**Hand-over after the visit to a maker of network switches**

They need a microQSFP connector and cage: the shielded single-port socket on a host board that takes one four-lane pluggable module. Volume is 200,000 sets a year, at a works cost of USD 3 a set or less.

**Room.** Ports sit 18 mm apart. Depth from the mouth is 70 mm at most, mass 10 g at most. The panel is 1 mm sheet with a cutout of 15.15 x 12.9 mm, and the shield must be grounded to it all round. The board stops short of the panel. It is 2.4 mm thick and carries ports on both faces, back to back.

**Module.**
- Body 13.55 mm wide, for a port 14.0 wide and 11.75 high inside. Its fins are on top.
- A rebate along each upper edge ends in a stop face, 17.7 mm inside the mouth when home. Two latches underneath bear 9.2 mm in front of the stops.
- The connector's face lies 26.7 mm beyond the stops.
- Card 11.7 x 1.0 mm, its middle 2.7 mm above the module's underside. It has 19 pads a side at 0.6 mm pitch, the sides half a pitch apart.

**Use.**
- Push home 60 N at most, draw out 30 N at most, 100 matings.
- A latched module holds a 90 N pull. The cage holds 90 N straight off the board.
- A module put in upside down must not reach the contacts.
- Four lanes each way at 28 Gb/s on 100 ohm pairs; 1 A in a power contact.
- No hole or slit in the mounted shield longer than 5 mm, the mouth excepted.
- The module makes 3.5 W. Host fans blow along it; at a 20 K air rise the cage's openings may cost 50 Pa.

**Assembly.** Solder reflow peaks at 260 °C. Their camera must see every signal joint before the port is closed. Indoor, dry equipment; no sealing needed.

# The design

## What the visit fixes

The port, card, stops, latches and panel cutout are given. With x measured from the mouth, the stops stand at 17.7, the latch edges at 8.5 and the connector's face at 44.4.

The load cases are:
- 45 N on each latch edge
- 30 N on each stop
- 90 N lifting the cage
- 38 contacts pressing on the card

The connector must be soldered and inspected before it is covered. It is therefore separate from the cage, which comes down over it afterwards.

## Fitting a wall and a spring into 0.575 mm

Between port and cutout there is (15.15 − 14.0)/2 = 0.575 mm a side for the wall and its grounding spring. A 0.25 wall leaves 0.325.

| Choice | Taken | Alternative | Why it loses |
|---|---|---|---|
| Wall | 0.25 mm | 0.4 mm | leaves 0.175 for springs; sleeve and base grow from about 7 g to over 11 g |
| Shell and springs | separate strips of 0.25, 0.1 and 0.05 | all from 0.25 | a 3.3 mm module spring moved 0.35 would strain 1.5·0.25·0.35/3.3² = 1.2%; at 0.1 it is 0.5% |
| Shell metal | bare stainless | plated copper alloy | plating adds cost |
| Hold in board | press-in pins | soldered pins | ports on both faces leave no free side for wave soldering |
| Stop | tab folded along its upper edge | tab folded along an upright edge | 30 N bends a 2 mm high tab across its thickness: 30·0.78/(2·0.25²/6) = 1,120 MPa |
| Contacts | rows of 19, moulded into carriers | 38 pushed in singly | 7.6 million insertions a year |
| Resin | glass-filled PPS | liquid crystal polymer | weaker where flows meet beside the snap windows, and in the carriers' weld |

The 18 mm pitch allows each port its own walls, with laps outside them. The cage is 15.0 wide over its laps and 15.5 over the panel fingers.

## Holding 90 N in a thin sheet

The sleeve carries both latch slots and stop tabs, so one die holds the 9.2 mm between them. A base plate doubles the floor. Each latch bears on 1.8 x 0.5 mm: 45/0.9 = 50 MPa.

Seventeen eye-of-the-needle pins enter 1.05 mm holes: nine in the sleeve's walls, three in its rear wall and five in the base's cheeks. Each eye is 1.2 wide, with beams 0.3 deep and 1.5 long. In half-hard 304, which yields at about 760 MPa, a beam closes at 8·(760·0.25·0.3²/4)/1.5 = 23 N. At a friction of 0.3 the pins hold 17·2·23·0.3 = 235 N.

Pins reach 2.2 mm at most, inside the 2.4 board. Those of the two long walls are staggered by 2.4, and the rear ones are off centre, so a cage on the other face has its own holes. The connectors' locating posts share holes, but at 1.0 long each they do not meet.

The stop tabs reach 1.3 mm in from the walls, high up, where an upright module has its rebates. An inverted one meets them with its full body, 26.7 mm before the connector. With a push at the tip, the tab's root sees 30·1.8/(0.25·2.8²/6) = 165 MPa.

## Grounding the nose, the panel and the board

A liner at the inner end carries 18 springs round the module's nose. Twelve are cantilevers on floor and sides. Six are bows under a ledge, propped against the roof. The side springs' tips need cut-outs in the sleeve, and the base's cheeks cover these but for 0.8 x 0.8 mm at each cheek's relief.

At the mouth, a collar of 22 bowed fingers stands 0.49 proud. The panel leaves 0.325, so each finger gives 0.17.

Behind the floor the walls stand 0.5 off the board, and only the pins' shoulders ground them. One pin a side there would leave slits of 13.1 and 10.7 mm, and about 6 round each rear corner. Three a side leave 4.6 at most, of which 1.05 is the height of the cheek's relief; a relief 2.4 high would make that slit 5.9. The rear corners' joints, 6.3 high, are welded at the foot and half-way up.

The seam in the sleeve's floor would be open for 7.1 between the mouth and the base. A tongue 1.2 long, welded across it, leaves two slits of about 3.

## Air through a shielded box

The flow is 3.5/(1.2·1005·20) = 0.145 l/s. The 5 mm limit rules out open ends, so both are pierced:
- The liner's vent wall has five holes of 2.25 x 3.3 mm, 37 mm² in all.
- The rear wall has fifteen of 2.25 square, 76 mm² in all.

As sharp orifices (coefficient 0.6) they cost 25 + 6 = 31 Pa.

## Thirty-eight springs and their joints

Each contact is 0.3 mm phosphor bronze. From carrier to crest is 6.0 mm, and the mean width is 0.3, so its stiffness is 3·110,000·(0.3·0.3³/12)/6.0³ = 1.03 N/mm. A shelf in the housing holds it 0.17 mm sprung, and the card lifts it another 0.24: 0.42 N. The root, 0.36 wide, sees 0.42·6.0/(0.36·0.3²/6) = 467 MPa. The shelves also keep the tips out of the card's path.

The 70 mm depth leaves 25.6 behind the connector's face. Both rows can therefore leave at the rear, where tucking one under the housing would hide its joints. The connector takes 16.4 with tails. The rows end 2.4 apart and half a pitch out of line, so the lower feet show through 0.24 gaps between the upper contacts.

Each row turns its carrier with 19·0.42·6.0 = 48 N·mm. Welding the carriers together lets the two moments cancel. Behind a front bar, the outer lanes lie bare on a bed of resin, since air beside them raises the pairs' impedance.

## Materials and processes

| Piece | Material | Process | What it asks of the shape |
|---|---|---|---|
| Sleeve | half-hard stainless 304, 0.25 | progressive die, closed over a grooved mandrel | inside radius 0.25; floor parted at each pin |
| Base | same | progressive die | relief where cheeks leave the floor |
| Liner | spring steel 301, 0.1 | progressive die, closed over a mandrel | radius of 0.4 at the ring's corners |
| Collar | spring steel 301, 0.05 | progressive die, wrapped on a mandrel | slotted corners, seam underneath |
| Housing | PPS-GF40 | injection moulding: two halves, front and rear slides | half a degree of draft; hollow opens to the rear |
| Two carriers | PPS-GF40 | moulded round the contacts | flat contacts where the steel shuts |
| 19 + 19 contacts | phosphor bronze; gold crest, nickel, tin foot | progressive die, a row at a time | all feet in one plane |

Only strip, resin and plating are bought; there are no catalogue parts.

## Putting it together

1. Mould each carrier round its row and cut off the rail.
2. Weld the carriers ultrasonically and slide them into the housing from behind. The tips ride up their shelves, and a barb on each carrier snaps into a tongue.
3. Pass the liner up through the sleeve's floor opening. Add the base, then spot weld the laps, the rear corners and the seam's tongue by laser.
4. Slide on the collar and weld its band.
5. At the customer: solder and inspect the connector, press the cage over it, and pass the mouth through the panel.

## Check against the brief

- **Pitch, depth, mass:** met; 15.5 wide in 18, 62.2 long of 70, about 9 g of 10.
- **Port, stops, latches, card:** met as drawn; the port is 14.0 x 11.75 inside, the card's slot 11.8 x 1.15 with its middle 2.7 above the floor. Compare every module size with the microQSFP agreement before cutting tools.
- **Ports back to back:** met; pins reach 2.2 into the 2.4 board, and the two cages' holes are at least 2.4 apart.
- **Push home:** not shown yet. Contacts on their 38° flares take 16·tan 55° = 23 N and the module springs about 6 N, without the module's own latches. That leaves them 31 of the 60 N; their force must be had from the module's maker before release.
- **Draw out:** met on paper with the latches released, about (16 + 14)·0.3 = 9 N of the 30 at a friction of 0.3.
- **90 N on the latches:** to be tested. The pins are estimated at 540 MPa, which annealed 304 would not bear.
- **90 N off the board:** met on paper, 235 N; to be tested.
- **Upside-down module:** blocked as drawn, but not shown to hold. At full push the corner of the tab's window may reach 750 MPa, close to yield; to be tested. The window's corners are sharp in the model and must be rounded first.
- **100 matings:** to be tested.
- **1 A:** to be tested. A contact of about 25 milliohm makes 25 mW.
- **100 ohm pairs at 28 Gb/s:** missed on paper, and the main electrical risk; to be tested. The carriers' front bar is estimated at 50 to 70 ohm, and return loss in PPS, leaving out the card's loading, at only 8 to 9 dB. Liquid crystal polymer is the fallback, but can't cure this alone: lifting 70 ohm to 100 would take (70/100)² = 0.49 of PPS's permittivity. The front bar, or the contacts in it, must change before release, without loosening the beams' roots. The model doesn't have that change yet.
- **Shield openings:** met on paper for the openings drawn. The longest slit, under a side wall, is 4.6 mm of the 5 allowed; the vents are 4.0 across the diagonal. Weld spots round the covered cut-outs must lie under 5 apart too; the model doesn't place them.
- **Panel ground:** to be tested. Fingers are estimated at 690 MPa, and 1,100 with the cage 0.1 off centre. Full-hard 301 yields at about 965, so the strip needs a harder temper or the fingers a lower bow.
- **Air:** met on paper, 31 Pa of the 50 and a little more for the legs of the ledge.
- **Reflow:** to be tested; PPS melts at about 280 °C.
- **Visible joints:** to be tested with the camera. The 0.24 lower feet just fill the 0.24 gaps, so solder along their sides is hidden from straight above. If the toes don't show enough, the upper contacts must be narrowed over the lower feet.
- **Cost:** not costed; the set must be priced against the USD 3 before release. Bare stainless, gold on the crests only and contacts handled by the row serve it.

design.py (build123d, millimetres) builds the pieces and their assembly, and ends with product, the parts list, where each made piece names the folder of its shop programs. Its other words: bodies: what moves as one, the first standing still; joins: how the copies of a body hold; flexible: thin and springy; order: each copy with the way it comes from, and how far; show: about six seconds of the product at work; stands: false if it is held, hung or bolted down; mounted: what a wall, door or bench holds; part_of: the larger machine; limbs: a latch, tab or flap that bends as part of its piece; yearly: how many are made in a year; spec: the ratings, loads, sizes and flows of such a product.

FILE: design.py
"""Single-port microQSFP cage with EMI springs, and its 38-way connector."""
from math import cos, radians, sin, tan

from build123d import *


# Sleeve. In all cage pieces x runs in from the mouth, and z up from the sleeve's underside.
NEAR, FAR = -1, 1
PORT_PITCH = 14.25
SHEET, BEND_R = 0.25, 0.25  # sleeve and base
CORNER = BEND_R + SHEET
PORT_W = PORT_PITCH - SHEET  # microQSFP port, for a module of SFP width, 13.55; single cages stand 16 or more apart, for their fingers
LENGTH, WIDTH, HEIGHT = 61.6, PORT_W + 2 * SHEET, 12.25
SEAM = 0.2  # gap where a tube closes
SEAM_TIE = 1.2  # length of the tongue that closes the sleeve's seam half-way between mouth and base, drawn as welded
PLAY = 0.05  # where one sheet's edge meets another
SKIRT_Z = 0.25  # lower edge of the walls behind the floor
POCKET_X, POCKET_L, POCKET_W, POCKET_H = 42.4, 2.2, 12.6, 6.8  # cut-outs in walls and base for the tips of the liner's springs

# microQSFP port: the module's latches bear 9.2 before its stop.
# Each stop is a tab folded in along its upper edge, so that the push lies in its plane.
STOP_X, STOP_Z, STOP_L = 17.7, 10.5, 2.8
STOP_RUNS = [(60, BEND_R), 1.4]
STOP_WINDOW_H, STOP_GAP = 2.1, 0.3
LATCH_X = STOP_X - 9.2
LATCH_Y, LATCH_L, LATCH_W = 5.2, 3, 1.8  # floor slots
WINDOW_X, WINDOW_Z, WINDOW_L, WINDOW_H = 8.3, HEIGHT / 2, 1.3, 2.7  # in the far wall
THROUGH = 1.6  # a cut this deep passes all sheets of one wall

# Rear wall. Its ears wrap round the sides; below them it meets the side walls corner to corner.
NECK, REAR_W, APRON_W = 0.1, 13.2, PORT_W - 2 * PLAY
REAR_X = LENGTH + NECK + BEND_R  # its inner face
EAR_Z, EAR_L, EAR_H = 6.8, 2.4, 4.8
APRON_TOP = EAR_Z - SHEET
REAR_RUNS = [NECK, (-90, BEND_R), HEIGHT - CORNER - SKIRT_Z]
EAR_RUNS = [WIDTH / 2 - BEND_R, (90, BEND_R), EAR_L]
VENT, VENT_PITCH, VENTS_ACROSS = 2.25, 2.55, 5  # air holes, 43% of the cage's rear face
REAR_VENT_Z, REAR_VENT_ROWS = 7.5, 3

# Base
BASE_X, BASE_END, BASE_W = 7.1, 43.8, WIDTH - 2 * CORNER
RELIEF = 1  # notch that frees a cheek from its bend
CHEEK_X, CHEEK_END, CHEEK_TOP, NOTCH_TOP = 41.4, 59.1, 8.4, 0.8
HOLE_X, HOLE_Z, HOLE_D = 47.5, 4.9, 1  # through cheek and sleeve, for the pin of the welding jig

# Eye-of-the-needle pins for plated holes of 1.05, in the plane of walls and cheeks; the long ones lead the cage in
PIN_X, PIN_PITCH = 18.2, 6.6
PIN_SHORT, PIN_LONG, PIN_W, PIN_TIP_W = 1.9, 2.2, 0.9, 0.5
STAGGER = 2.4  # the far pins stand forward, so that a cage under the board has holes of its own
FIRST_PIN = {NEAR: PIN_X, FAR: PIN_X - STAGGER}
PINS = {side: {x + i * PIN_PITCH: length for i, length in enumerate([PIN_SHORT, PIN_LONG, PIN_SHORT, PIN_SHORT])}
        for side, x in FIRST_PIN.items()}
# Behind the floor, three pins a side keep each slit between walls and board below 5; the last near one is in the sleeve's wall
CHEEK_PINS = {NEAR: {48.2: PIN_SHORT, 54: PIN_LONG}, FAR: {45.8: PIN_SHORT, 51.6: PIN_SHORT, 57.4: PIN_LONG}}
CORNER_PINS = {NEAR: {59.8: PIN_SHORT}, FAR: {}}
REAR_PINS = [STAGGER / 2 + i * 2 * STAGGER for i in (-1, 0, 1)]  # they earth the rear wall
SHOULDER_W = 1.8
PIN_SLOT, PIN_ROOT_Z = SHOULDER_W + 0.6, CORNER + NECK  # the floor is parted at each pin, which leaves a relief beside it
FLOOR_END = {side: max(pins) - PIN_SLOT / 2 for side, pins in PINS.items()}  # the connector opening begins here
EYE_DEPTH, EYE_W, EYE_L, EYE_BEAM = 0.8, 1.2, 2.1, 0.3

# Liner: a short ring round the module's nose, with a vent wall, a ledge and four rows of springs. It butts on the end
# of the sleeve's floor and lies on the base, below the level on which the module slides
LINER_T, LINER_R = 0.1, 0.4
LINER_X, LINER_END, LINER_H = FLOOR_END[NEAR], 40, HEIGHT - SHEET
LEDGE_W, LEDGE_R, LEDGE_L = 12.8, 0.6, 0.5
VENT_WALL_H, VENT_H = 3.6, 3.3  # the holes are 54% of the channel for the module's fins; its body fills the port below
VENT_X = LINER_END + NECK + LEDGE_R + LINER_T / 2
VENT_Z = LINER_H - LINER_T - LEDGE_R - VENT_WALL_H / 2
BRACE_RUNS = [PORT_W / 2 - LINER_R - LINER_T, (90, LINER_R), 2]  # ears that tie the vent wall to the sleeve's walls
# The ledge is slit into bowed springs, each propped at its rear end by a narrow leg against the sleeve's roof
WALL_RUNS = [NECK, (-90, LEDGE_R), VENT_WALL_H, (90, LEDGE_R), LEDGE_L]
BOW_RUNS = [(-9, 2), 3, (18, 2), 3, (-9, 2)]
LEDGE_RUNS = WALL_RUNS + BOW_RUNS + [LEDGE_L, (90, LEDGE_R), VENT_WALL_H + LEDGE_R + LINER_T]
BOW_X, BOW_L, LEG_W = VENT_X + LINER_T / 2 + LEDGE_R + LEDGE_L, 7.4, 0.6
SPRING_W, SPRING_PITCH = 1.7, 2.1
SPRINGS_ACROSS, SPRINGS_UP, SPRING_Z = 6, 3, 3.6
SPRING_SPAN = (SPRINGS_UP - 1) * SPRING_PITCH + SPRING_W
SPRING_RUNS = [NECK, (9, 2), 2.8, (-29, 0.6), 0.3]  # root, ramp, crest and tip, on floor and sides
SPRING_GIVE = 6  # degrees; a spring then presses on the module with 0.8 N

# Spring collar; a panel cutout of 15.15 x 12.9 flattens its fingers by 0.17
COLLAR_T, BAND, BRIDGE = 0.05, 1.4, 0.6
FINGER_PITCH, FINGER_SLOT = 2.45, 0.5
FINGERS_ACROSS, FINGERS_UP = 6, 5
FINGER_RUNS = [BAND + 2 * NECK, (13, 0.5), 1.45, (-26, 4), 1.45, (13, 0.5), NECK]  # band, bow and toe

# Connector housing. In all connector pieces x runs in from its face, and z up from the host board
CONNECTOR_X, CARD_Z = 44.4, 3.2
SLOT_W, SLOT_H, FUNNEL = 11.8, 1.15, 0.3  # for the microQSFP card, taken as 11.7 x 1.0
HOUSING_L, HOUSING_W, HOUSING_H = 11, 13.5, 5.8
FACE_T, DRAFT = 0.8, 0.5
CHAMBER_W, CHAMBER_R = 11.95, 0.3
COMB_END, CHANNEL_W, SHELF_END = 1.7, 0.34, 1.5  # each contact's tip lies in a channel of its own, on a sloping shelf
RAIL_H = 0.8  # each side wall runs on as a rail between the carriers
TONGUE_X, TONGUE_W, TONGUE_SLIT = 3.4, 3.2, 1
CRUSH_Y, CRUSH_L, CRUSH_W, CRUSH = 6.2, 0.8, 0.3, 0.08  # four V-shaped ribs centre and grip the carriers; their ridges crush, and spare the side walls
POST_X, POST_Y = 2.5, 3.7
POST_D, POST_L, STANDOFF_D = 1.2, 1, 1.8

# Contact carriers
CARRIER_X, CARRIER_PLAY = 8.6, 0.05
CARRIER_L, CARRIER_W, CARRIER_H = HOUSING_L - CARRIER_X, 13.2, 2
SEAT_H = 2 * (CARRIER_H + CARRIER_PLAY)
BAR_L, FAST_LANES = 0.8, 7  # behind a front bar the outer lanes of a row lie bare on a bed, which keeps their pairs near 100 ohm
KEY_L, KEY_W, KEY_H = 0.8, 10, 0.3  # tongue and groove of the shear joint between the carriers, drawn as welded
BARB_X, BARB_RAMP = CARRIER_X + 0.2, 1.05
BARB_L, BARB_W, BARB_H = 1.3, 1.4, 0.4
BARB_PLAY = 0.05

# microQSFP contacts, drawn preloaded on their shelves, the rows half a pitch apart; each presses on the card with 0.4 N
UPPER, LOWER = 1, -1
CONTACTS, CONTACT_PITCH = 19, 0.6
CONTACT_W, CONTACT_NECK, CONTACT_T, CONTACT_R = 0.36, 0.24, 0.3, 0.9
FOOT, LEG_ANGLE, TAIL_END = 0.8, 80, {UPPER: 16.4, LOWER: 14}
BEAM_ROOT, BEAM, TIP = 0.3, 5.5, 1.15
BEAM_TAPER, NECK_TAPER = 5, 0.2
BEAM_SLOPE, FLARE, BEAM_GIVE, PRELOAD = 6, 38, 3.2, 1.7  # degrees; the give is that of the thickest card at one side of the slot
ARCS = 2 * CONTACT_R + CONTACT_T  # the middle radii of two opposed bends
CREST_X = CARRIER_X - BEAM_ROOT - BEAM * cos(radians(BEAM_SLOPE)) - ARCS * sin(radians(BEAM_SLOPE))
CREST_Z = (CARRIER_H - CONTACT_T) / 2 - BEAM * sin(radians(BEAM_SLOPE)) - ARCS * (1 - cos(radians(BEAM_SLOPE)))  # from the card's middle
TIP_X = CREST_X - (CONTACT_R + CONTACT_T) * sin(radians(FLARE)) - TIP * cos(radians(FLARE))

BOARD_Z = PIN_LONG  # top of the host board
CAGE_Z = BOARD_Z + SHEET


def strip_path(runs, t):
    """Middle line of a formed strip, setting out along x: a number is a straight, a pair a bend (angle, inside radius)."""
    at, heading = Vector(), Vector(1, 0)
    with BuildLine() as path:
        for run in runs:
            if isinstance(run, tuple):
                edge = JernArc(at, heading, run[1] + t / 2, run[0])
                heading = heading.rotate(Axis.Z, run[0])
            else:
                edge = Line(at, at + heading * run)
            at = edge @ 1
    return path.line


def strip(runs, t, width, origin=(0, 0, 0), along=(1, 0, 0), up=(0, 0, 1)):
    """A formed strip, setting out from origin; positive angles bend it toward up."""
    with BuildPart() as formed:
        with BuildSketch(Plane(origin, x_dir=along, z_dir=Vector(along).cross(Vector(up)))):
            trace(strip_path(runs, t).edges(), line_width=t)
        extrude(amount=width / 2, both=True)
    return formed.part


def row(count, pitch):
    return [(i - (count - 1) / 2) * pitch for i in range(count)]


def tube_section(width, height, t, inside_r, middle=HEIGHT / 2):
    """A tube's section, with its seam in the middle of the floor."""
    with BuildSketch() as section:
        with Locations((0, middle)):
            RectangleRounded(width, height, inside_r + t)
            RectangleRounded(width - 2 * t, height - 2 * t, inside_r, mode=Mode.SUBTRACT)
        Rectangle(SEAM, THROUGH, mode=Mode.SUBTRACT)
    return section.sketch


def latch_slots():
    with BuildPart() as slots:
        with Locations([(LATCH_X + LATCH_L / 2, y, 0) for y in (-LATCH_Y, LATCH_Y)]):
            Box(LATCH_L, LATCH_W, THROUGH)
    return slots.part


def pin_outline(length):
    """An eye-of-the-needle pin, under a shoulder that seats on the board at y = 0."""
    with BuildSketch() as pin:
        Rectangle(SHOULDER_W, SHEET + PIN_ROOT_Z, align=(Align.CENTER, Align.MIN))
        Rectangle(PIN_W, EYE_DEPTH / 2, align=(Align.CENTER, Align.MAX))
        with Locations((0, -length / 2)):
            SlotOverall(length, PIN_TIP_W, rotation=90)
        with Locations((0, -EYE_DEPTH)):
            Ellipse(EYE_W / 2, EYE_L / 2)
            Ellipse(EYE_W / 2 - EYE_BEAM, EYE_L / 2 - EYE_BEAM, mode=Mode.SUBTRACT)
    return pin.sketch


def make_sleeve():
    wall_y, rear_x = (WIDTH - SHEET) / 2, REAR_X + SHEET / 2
    with BuildPart() as sleeve:
        with BuildSketch(Plane.YZ):
            add(tube_section(WIDTH, HEIGHT, SHEET, BEND_R))
        extrude(amount=LENGTH)
        with Locations((BASE_X / 2, 0, SHEET / 2)):
            Box(SEAM_TIE, SEAM, SHEET)
        for side, pins in PINS.items():
            with BuildSketch(Plane.XZ):  # connector opening, and slots at the pins
                with Locations((FLOOR_END[side], 0)):
                    Rectangle(LENGTH, CORNER, align=Align.MIN)
                with Locations([(x, 0) for x in pins]):
                    Rectangle(PIN_SLOT, PIN_ROOT_Z, align=(Align.CENTER, Align.MIN))
            extrude(amount=-side * WIDTH, mode=Mode.SUBTRACT)
            with BuildSketch(Plane.XZ.offset(-side * wall_y)):  # pins, and the skirt that runs on to the rear wall
                for x, length in (pins | CORNER_PINS[side]).items():
                    with Locations((x, -SHEET)):
                        add(pin_outline(length))
                with Locations((REAR_X - PLAY, SKIRT_Z)):
                    Rectangle(REAR_X - PLAY - FLOOR_END[side] - PIN_SLOT, APRON_TOP - SKIRT_Z, align=(Align.MAX, Align.MIN))
            extrude(amount=SHEET / 2, both=True)
        with BuildSketch(Plane.XZ):
            with Locations((STOP_X + STOP_L / 2, STOP_Z)):
                Rectangle(STOP_L + 2 * STOP_GAP, STOP_WINDOW_H, align=(Align.CENTER, Align.MAX))
            with Locations((POCKET_X, 0)):
                Rectangle(POCKET_L, POCKET_H, align=Align.MIN)
            with Locations((HOLE_X, HOLE_Z)):
                Circle(HOLE_D / 2)
        extrude(amount=WIDTH, both=True, mode=Mode.SUBTRACT)
        add(latch_slots(), mode=Mode.SUBTRACT)
        with Locations((WINDOW_X, WIDTH / 2, WINDOW_Z)):
            Box(WINDOW_L, THROUGH, WINDOW_H, mode=Mode.SUBTRACT)
        for side in (NEAR, FAR):  # the stop tabs also block a module that is upside down
            add(strip(STOP_RUNS, SHEET, STOP_L, (STOP_X + STOP_L / 2, side * wall_y, STOP_Z), (0, 0, -1), (0, -side, 0)))
            add(strip(EAR_RUNS, SHEET, EAR_H, (rear_x, 0, EAR_Z + EAR_H / 2), (0, side, 0), (-1, 0, 0)))
        add(strip(REAR_RUNS, SHEET, REAR_W, (LENGTH, 0, HEIGHT - SHEET / 2)))
        with BuildSketch(Plane.YZ.offset(REAR_X)):
            with Locations((0, SKIRT_Z)):
                Rectangle(APRON_W, APRON_TOP - SKIRT_Z, align=(Align.CENTER, Align.MIN))
            with Locations([(y, -SHEET) for y in REAR_PINS]):
                add(pin_outline(PIN_SHORT))
        extrude(amount=SHEET)
        with BuildSketch(Plane.YZ.offset(REAR_X)):
            with Locations((0, REAR_VENT_Z)), GridLocations(VENT_PITCH, VENT_PITCH, VENTS_ACROSS, REAR_VENT_ROWS):
                Rectangle(VENT, VENT)
        extrude(amount=SHEET, mode=Mode.SUBTRACT)
    return sleeve.part


def make_liner():
    with BuildPart() as liner:
        with BuildSketch(Plane.YZ.offset(LINER_X)):
            add(tube_section(PORT_W, LINER_H, LINER_T, LINER_R, LINER_H / 2))
        extrude(amount=LINER_END - LINER_X)
        add(strip(LEDGE_RUNS, LINER_T, LEDGE_W, (LINER_END, 0, LINER_H - LINER_T / 2)))
        with BuildSketch():  # slits between the bows, wider between their legs
            for x, width in ((BOW_X - NECK, SPRING_W), (BOW_X + BOW_L, LEG_W)):
                with Locations((x, 0)), GridLocations(0, SPRING_PITCH, 1, SPRINGS_ACROSS + 1):
                    Rectangle(LENGTH, SPRING_PITCH - width, align=(Align.MIN, Align.CENTER))
        extrude(amount=HEIGHT, mode=Mode.SUBTRACT)
        for side in (NEAR, FAR):
            add(strip(BRACE_RUNS, LINER_T, VENT_H, (VENT_X, 0, VENT_Z), (0, side, 0), (1, 0, 0)))
            for z in row(SPRINGS_UP, SPRING_PITCH):
                add(strip(SPRING_RUNS, LINER_T, SPRING_W, (LINER_END, side * (PORT_W - LINER_T) / 2, SPRING_Z + z), up=(0, -side, 0)))
        for y in row(SPRINGS_ACROSS, SPRING_PITCH):
            add(strip(SPRING_RUNS, LINER_T, SPRING_W, (LINER_END, y, LINER_T / 2)))
        with BuildSketch(Plane.YZ.offset(VENT_X)):
            with Locations((0, VENT_Z)), GridLocations(VENT_PITCH, 0, VENTS_ACROSS, 1):
                Rectangle(VENT, VENT_H)
        extrude(amount=LINER_T, both=True, mode=Mode.SUBTRACT)
    return liner.part


def cheek_outline(side):
    """A cheek above its bend, with its pins on shoulders that seat on the board."""
    with BuildSketch() as cheek:
        with Locations((CHEEK_X, BEND_R)):
            Rectangle(CHEEK_END - CHEEK_X, CHEEK_TOP - BEND_R, align=Align.MIN)
        fillet(cheek.vertices().group_by(Axis.Y)[-1], CORNER)
        with Locations((BASE_END, 0)):
            Rectangle(RELIEF, NOTCH_TOP, align=Align.MIN, mode=Mode.SUBTRACT)
        with Locations((HOLE_X, HOLE_Z)):
            Circle(HOLE_D / 2, mode=Mode.SUBTRACT)
        for x, length in CHEEK_PINS[side].items():
            with Locations((x, -SHEET)):
                add(pin_outline(length))
    return cheek.sketch


def plate_outline():
    """The base's plate, with a rim whose notches locate it on the shoulders of the sleeve's pins."""
    with BuildSketch() as plate:
        with Locations((BASE_X, 0)):
            Rectangle(BASE_END - BASE_X, BASE_W, align=(Align.MIN, Align.CENTER))
            Rectangle(CHEEK_X - RELIEF - BASE_X, WIDTH, align=(Align.MIN, Align.CENTER))
        with Locations([(x, side * WIDTH / 2) for side, pins in PINS.items() for x in pins]):
            Rectangle(SHOULDER_W + PLAY, 2 * SHEET + PLAY, mode=Mode.SUBTRACT)
        with Locations((POCKET_X, 0)):
            Rectangle(POCKET_L, POCKET_W, align=(Align.MIN, Align.CENTER), mode=Mode.SUBTRACT)
    return plate.sketch


def make_base():
    with BuildPart() as base:
        with BuildSketch():
            add(plate_outline())
        extrude(amount=-SHEET)
        add(latch_slots(), mode=Mode.SUBTRACT)
        for side in (NEAR, FAR):
            root = ((CHEEK_X + BASE_END) / 2, side * BASE_W / 2, -SHEET / 2)
            add(strip([SHEET, (90, BEND_R)], SHEET, BASE_END - CHEEK_X, root, (0, side, 0)))
            with BuildSketch(Plane.XZ.offset(-side * WIDTH / 2)):
                add(cheek_outline(side))
            extrude(amount=-side * SHEET)
    return base.part


def finger_row(span, count):
    """One wall's band and bowed fingers, lying on z = 0."""
    with BuildPart() as fingers:
        add(strip(FINGER_RUNS, COLLAR_T, span, (0, 0, COLLAR_T / 2)))
        with Locations((BAND, 0)), GridLocations(0, FINGER_PITCH, 1, count - 1):
            Box(LENGTH, FINGER_SLOT, HEIGHT, align=(Align.MIN, Align.CENTER, Align.CENTER), mode=Mode.SUBTRACT)
    return fingers.part


def make_collar():
    across, up = finger_row(WIDTH - 2 * CORNER, FINGERS_ACROSS), finger_row(HEIGHT - 2 * CORNER, FINGERS_UP)
    with BuildPart() as collar:
        with BuildSketch(Plane.YZ):
            add(tube_section(WIDTH + 2 * COLLAR_T, HEIGHT + 2 * COLLAR_T, COLLAR_T, CORNER))
        extrude(amount=BRIDGE)
        with Locations(Location((0, 0, HEIGHT)), Location((0, 0, 0), (180, 0, 0))):
            add(across)
        with Locations([Location((0, side * WIDTH / 2, HEIGHT / 2), (-90 * side, 0, 0)) for side in (NEAR, FAR)]):
            add(up)
        Box(2 * BAND, SEAM, THROUGH, mode=Mode.SUBTRACT)
    return collar.part


def row_z(side):
    """Height of a contact row where it passes through its carrier."""
    return CARD_Z + side * CARRIER_H / 2


def lanes(side):
    return [y + side * CONTACT_PITCH / 4 for y in row(CONTACTS, CONTACT_PITCH)]


def contact_runs(side):
    """From the solder foot up the leg, through the carrier, along the beam and over the crest."""
    lean = radians(LEG_ANGLE)
    leg = (row_z(side) - CONTACT_T / 2 - ARCS * (1 - cos(lean))) / sin(lean)
    shank = TAIL_END[side] - FOOT - ARCS * sin(lean) - leg * cos(lean) - CARRIER_X + BEAM_ROOT
    return [FOOT, (LEG_ANGLE, CONTACT_R), leg, (-LEG_ANGLE, CONTACT_R), shank,
            (-side * BEAM_SLOPE, CONTACT_R), BEAM, (side * (BEAM_SLOPE + FLARE), CONTACT_R), TIP]

def contact_widths(side):
    """(x, width): a pointed tip, a beam that widens to its root, a neck that anchors it in the carrier, a wide leg, a narrow foot."""
    heel = TAIL_END[side] - FOOT - CONTACT_R
    return [(0, CONTACT_NECK / 2), (TIP_X, CONTACT_NECK / 2), (TIP_X + NECK_TAPER, CONTACT_NECK),
            (CARRIER_X - BEAM_TAPER, CONTACT_NECK), (CARRIER_X, CONTACT_W),
            (CARRIER_X + NECK_TAPER, CONTACT_W), (CARRIER_X + 2 * NECK_TAPER, CONTACT_NECK),
            (HOUSING_L, CONTACT_NECK), (HOUSING_L + NECK_TAPER, CONTACT_W),
            (heel, CONTACT_W), (heel + NECK_TAPER, CONTACT_NECK), (TAIL_END[side], CONTACT_NECK)]


def make_contact(side):
    edge = [(x, width / 2) for x, width in contact_widths(side)]
    with BuildPart() as contact:
        add(strip(contact_runs(side), CONTACT_T, CONTACT_PITCH, (TAIL_END[side], 0, CONTACT_T / 2), (-1, 0, 0)))
        with BuildSketch():
            Polygon(*[(x, -y) for x, y in edge], *edge[::-1], align=None)
        extrude(amount=CARD_Z + HOUSING_H, both=True, mode=Mode.INTERSECT)
    return contact.part


def rails(play=0):
    """Section of the two rails on which the carriers slide in."""
    with BuildSketch() as section:
        with Locations((0, CARD_Z)):
            Rectangle(PORT_PITCH, RAIL_H + 2 * play)
            Rectangle(CHAMBER_W - 2 * play, SEAT_H, mode=Mode.SUBTRACT)
    return section.sketch

def air_pockets(side):
    """What is cored out of a carrier over its fast lanes, down to the contacts' inner face."""
    z = row_z(side) + side * (CARRIER_H - CONTACT_T) / 2
    with BuildPart() as pockets:
        with Locations([(CARRIER_X + BAR_L, lanes(side)[i], z) for i in (FAST_LANES // 2, -1 - FAST_LANES // 2)]):
            Box(CARRIER_L - BAR_L, (FAST_LANES - 1) * CONTACT_PITCH, CARRIER_H, align=(Align.MIN, Align.CENTER, Align.CENTER))
    return pockets.part


def make_carrier(side):
    face = CARD_Z + side * CARRIER_H
    with BuildPart() as carrier:
        with BuildSketch(Plane.YZ.offset(CARRIER_X)):
            with Locations((0, row_z(side))):
                Rectangle(CARRIER_W, CARRIER_H)
            add(rails(CARRIER_PLAY), mode=Mode.SUBTRACT)
        extrude(amount=CARRIER_L)
        with BuildSketch(Plane.XZ):
            with Locations((BARB_X, face)):
                Polygon((0, 0), (BARB_L, 0), (BARB_L, side * BARB_H), (BARB_RAMP, side * BARB_H), align=None)
        extrude(amount=BARB_W / 2, both=True)
        add(air_pockets(side), mode=Mode.SUBTRACT)
        with Locations((CARRIER_X + CARRIER_L / 2, 0, CARD_Z)):
            Box(KEY_L, KEY_W, 2 * KEY_H, mode=Mode.SUBTRACT if side == UPPER else Mode.ADD)
        with Locations([(0, y) for y in lanes(side)]):
            add(make_contact(side), mode=Mode.SUBTRACT)
    return carrier.part


def shelf_z(x):
    """How far from the card's middle the flared tip of a contact lies at x."""
    return CREST_Z + (CREST_X - x - (CONTACT_R + CONTACT_T) * tan(radians(FLARE / 2))) * tan(radians(FLARE))


def comb(side):
    """The ribs between the tips of one row, and the shelves that hold the tips back from the card."""
    channel = [(FACE_T, shelf_z(FACE_T)), (SHELF_END, shelf_z(SHELF_END)), (SHELF_END, 0), (COMB_END, 0), (COMB_END, SEAT_H), (FACE_T, SEAT_H)]
    with BuildPart() as ribs:
        with Locations((FACE_T, 0, CARD_Z + side * (SLOT_H + CARRIER_H) / 2)):
            Box(COMB_END - FACE_T, HOUSING_W, CARRIER_H, align=(Align.MIN, Align.CENTER, Align.CENTER))
        with BuildSketch(*[Plane.XZ.offset(-y) for y in lanes(side)]):
            Polygon(*[(x, CARD_Z + side * z) for x, z in channel], align=None)
        extrude(amount=CHANNEL_W / 2, both=True, mode=Mode.SUBTRACT)
    return ribs.part


def crush_rib(side):
    """A V-shaped rib on the seat's roof or floor, which runs out toward the rear as the carriers' lead-in."""
    with BuildPart() as rib:
        with BuildSketch(Plane.YZ) as section:
            Polygon((-CRUSH_W / 2, 0), (CRUSH_W / 2, 0), (0, -side * (CARRIER_PLAY + CRUSH)), align=None)
        loft([section.sketch, Vertex(CRUSH_L, 0, 0)])
    return rib.part


def housing_core():
    """The hollow behind the housing's face: the chamber of the beams, and the seat in which the carriers butt on the side walls."""
    with BuildPart() as core:
        with BuildSketch(Plane.YZ.offset(CARRIER_X)):
            with Locations((0, CARD_Z)):
                RectangleRounded(CHAMBER_W, SEAT_H, CHAMBER_R)
        extrude(amount=FACE_T - CARRIER_X, taper=DRAFT)
        with BuildSketch(Plane.YZ.offset(CARRIER_X)):
            with Locations((0, CARD_Z)):
                Rectangle(PORT_PITCH, SEAT_H)
            add(rails(), mode=Mode.SUBTRACT)
        extrude(amount=CARRIER_L)
        for side in (UPPER, LOWER):
            add(comb(side), mode=Mode.SUBTRACT)
            with Locations([(CARRIER_X, y, CARD_Z + side * SEAT_H / 2) for y in (-CRUSH_Y, CRUSH_Y)]):
                add(crush_rib(side), mode=Mode.SUBTRACT)
    return core.part


def make_housing():
    underside = CARD_Z - HOUSING_H / 2
    with BuildPart() as housing:
        with BuildSketch(Plane.XY.offset(CARD_Z)):
            Rectangle(HOUSING_L, HOUSING_W, align=(Align.MIN, Align.CENTER))
        extrude(amount=HOUSING_H / 2, both=True, taper=DRAFT)
        add(housing_core(), mode=Mode.SUBTRACT)
        with BuildSketch(Plane.YZ):
            with Locations((0, CARD_Z)):
                Rectangle(SLOT_W, SLOT_H)
        extrude(amount=FACE_T, mode=Mode.SUBTRACT)
        with BuildSketch(Plane.YZ):
            with Locations((0, CARD_Z)):
                Rectangle(SLOT_W + 2 * FUNNEL, SLOT_H + 2 * FUNNEL)
        extrude(amount=FUNNEL, taper=45, mode=Mode.SUBTRACT)
        with BuildSketch():  # a tongue in roof and floor, with the window that catches a carrier's barb
            with Locations([(TONGUE_X + HOUSING_L / 2, y) for y in row(2, TONGUE_W + TONGUE_SLIT)]):
                SlotOverall(HOUSING_L, TONGUE_SLIT)
            with Locations((BARB_X + BARB_L / 2, 0)):
                Rectangle(BARB_L + 2 * BARB_PLAY, BARB_W + 4 * BARB_PLAY)
        extrude(amount=CARD_Z + HOUSING_H, mode=Mode.SUBTRACT)
        with Locations([(POST_X, y, 0) for y in (-POST_Y, POST_Y)]):
            Cylinder(STANDOFF_D / 2, underside, align=(Align.CENTER, Align.CENTER, Align.MIN))
            Cylinder(POST_D / 2, POST_L, align=(Align.CENTER, Align.CENTER, Align.MAX))
        chamfer(housing.edges().group_by(Axis.Z)[0], FUNNEL / 2)
    return housing.part


if __name__ == "__main__":
    cage, connector = Location((0, 0, CAGE_Z)), Location((CONNECTOR_X, 0, BOARD_Z))
    upper_contact, lower_contact = make_contact(UPPER), make_contact(LOWER)
    assembly = Compound(children=[
        cage * make_sleeve(),  # Sleeve-1
        cage * make_liner(),  # Liner-1
        cage * make_base(),  # Base-1
        cage * make_collar(),  # Spring collar-1
        connector * make_housing(),  # Connector housing-1
        connector * make_carrier(UPPER),  # Upper carrier-1
        connector * make_carrier(LOWER),  # Lower carrier-1
        *[connector * Location((0, y, 0)) * upper_contact for y in lanes(UPPER)],  # Upper contact
        *[connector * Location((0, y, 0)) * lower_contact for y in lanes(LOWER)],  # Lower contact
    ])

contacts = {name: [f"{name} contact-{i + 1}" for i in range(CONTACTS)] for name in ("Lower", "Upper")}

# The springs give as a module comes in: (name, root, axis, two corners of the row)
inside_y, floor_top = POCKET_W / 2, SPRING_Z - SPRING_SPAN / 2
spring_rows = [
    ("floor springs", (0, 0), [0, 1, 0], (-inside_y, -SHEET), (inside_y, floor_top)),
    ("near springs", (-PORT_W / 2, SPRING_Z), [0, 0, -1], (-WIDTH / 2, 0), (-inside_y, POCKET_H)),
    ("far springs", (PORT_W / 2, SPRING_Z), [0, 0, 1], (inside_y, 0), (WIDTH / 2, POCKET_H))]
spring_x, beam_x = LINER_END + NECK, CARRIER_X - BEAM_ROOT
limbs = [{"name": name, "of": "Liner-1", "box": [[spring_x, *low], [CONNECTOR_X, *high]],
          "at": [spring_x, y, CAGE_Z + z], "axis": axis, "range": [0, SPRING_GIVE]} for name, (y, z), axis, low, high in spring_rows]
limbs += [{"name": f"{copy.lower()} beam", "of": copy, "box": [[0, -CONTACT_W, 0], [beam_x, CONTACT_W, HOUSING_H]],
           "at": [CONNECTOR_X + beam_x, y, BOARD_Z + row_z(side)], "axis": [0, side, 0], "range": [0, BEAM_GIVE]}
          for name, side in (("Lower", LOWER), ("Upper", UPPER)) for copy, y in zip(contacts[name], lanes(side))]

product = {
    "name": "microQSFP cage and connector, single port",
    "yearly": 200000,
    "part_of": "network switch",
    "stands": False,
    "mounted": ["Sleeve-1", "Base-1", "Connector housing-1"],  # the host board holds their pins and posts, and the soldered tails
    "pieces": {
        # sleeve and base are half-hard 304 (yield about 760 MPa), which the pins need; the grade's name has no temper
        "Sleeve": {"folder": "sleeve", "material": "stainless steel 304", "finish": "stainless steel"},
        "Liner": {"folder": "liner", "material": "stainless spring steel 301", "finish": "stainless steel"},
        "Base": {"folder": "base", "material": "stainless steel 304", "finish": "stainless steel"},
        "Spring collar": {"folder": "collar", "material": "stainless spring steel 301", "finish": "bright stainless steel", "flexible": True},
        "Connector housing": {"folder": "housing", "material": "PPS-GF40", "finish": "black plastic"},
        "Upper carrier": {"folder": "upper_carrier", "material": "PPS-GF40", "finish": "black plastic"},
        "Lower carrier": {"folder": "lower_carrier", "material": "PPS-GF40", "finish": "black plastic"},
        # gold on the crest only, tin on the foot, nickel between
        "Upper contact": {"folder": "upper_contact", "material": "phosphor bronze", "finish": "gold", "flexible": True},
        "Lower contact": {"folder": "lower_contact", "material": "phosphor bronze", "finish": "gold", "flexible": True},
    },
    "bodies": {"port": ["Sleeve-1"]},
    "joins": [
        # laser spot welds through the laps; the rear wall's ears and corners, and the seam's tongue, are welded to their own sleeve at the same time
        ["Liner-1", "Sleeve-1", "weld"], ["Liner-1", "Base-1", "weld"], ["Base-1", "Sleeve-1", "weld"], ["Spring collar-1", "Sleeve-1", "weld"],
        ["Upper carrier-1", "Lower carrier-1", "weld"],  # ultrasonic: the two rows' forces cancel here, and don't spread the housing
        # the barb snaps into its tongue; the press is on the crush ribs alone, not all round
        *[[f"{name} carrier-1", "Connector housing-1", kind] for name in contacts for kind in ("press", "snap")],
        *[[f"{name} carrier-1", copy, "overmould"] for name in contacts for copy in contacts[name]],
    ],
    # beams bend along their length; the ledge's bows and the collar's fingers give too, but as arches, not about a root
    "limbs": limbs,
    "show": [
        {"move": {limb["name"]: SPRING_GIVE for limb in limbs[:len(spring_rows)]}, "seconds": 1.5},
        {"move": {limb["name"]: BEAM_GIVE for limb in limbs[len(spring_rows):]}, "seconds": 1.5},
        {"move": {limb["name"]: 0 for limb in limbs[len(spring_rows):]}, "seconds": 1.5},
        {"move": {limb["name"]: 0 for limb in limbs[:len(spring_rows)]}, "seconds": 1.5}],
    "spec": {
        "size": [REAR_X + SHEET, None, None], "grams": 9,
        "mates": [["Sleeve-1", "microQSFP port"], ["Connector housing-1", "microQSFP card slot"]],
        "air": {"in": [-1, 0, 0], "watts": 3.5, "rise": 20},  # the module's heat
        "amps": {"Upper contact-10": 1, "Lower contact-10": 1},  # the power contacts, in the middle of each row
        "loads": [
            {"on": "Sleeve-1", "newtons": 90, "way": [-1, 0, 0], "at": [LATCH_X, LATCH_Y, CAGE_Z]},  # pull on a latched module
            {"on": "Sleeve-1", "newtons": 30, "way": [1, 0, 0], "at": [STOP_X, 1 - WIDTH / 2, CAGE_Z + STOP_Z - 0.8]},  # half of the push home
            {"on": "Sleeve-1", "newtons": 90, "way": [0, 0, 1]}]},  # pull off the board
    "order": [
        # a row lies in the mould as one comb on its rail, and its carrier is shot round it, not put on from outside
        *[{"group": f"{name} row", "steps": [
            *[{"put": [copy], "from": [0, 0, 1], "travel": 6} for copy in contacts[name]],
            {"put": [f"{name} carrier-1"], "from": [0, 0, 1], "travel": 6}]} for name in contacts],
        {"group": "both rows", "steps": [{"put": ["@Lower row"]}, {"put": ["@Upper row"], "from": [0, 0, 1], "travel": 6}]},
        {"group": "cage", "steps": [
            {"put": ["Sleeve-1"]},
            {"put": ["Liner-1"], "from": [0, 0, -1], "travel": 15},  # through the connector opening
            {"put": ["Base-1"], "from": [0, 0, -1], "travel": 12},
            {"put": ["Spring collar-1"], "from": [-1, 0, 0], "travel": 10}]},
        {"put": ["Connector housing-1"]},
        {"put": ["@both rows"], "from": [1, 0, 0], "travel": 12},  # the tips ride up their shelves
        {"put": ["@cage"], "from": [0, 0, 1], "travel": 12},
    ],
}
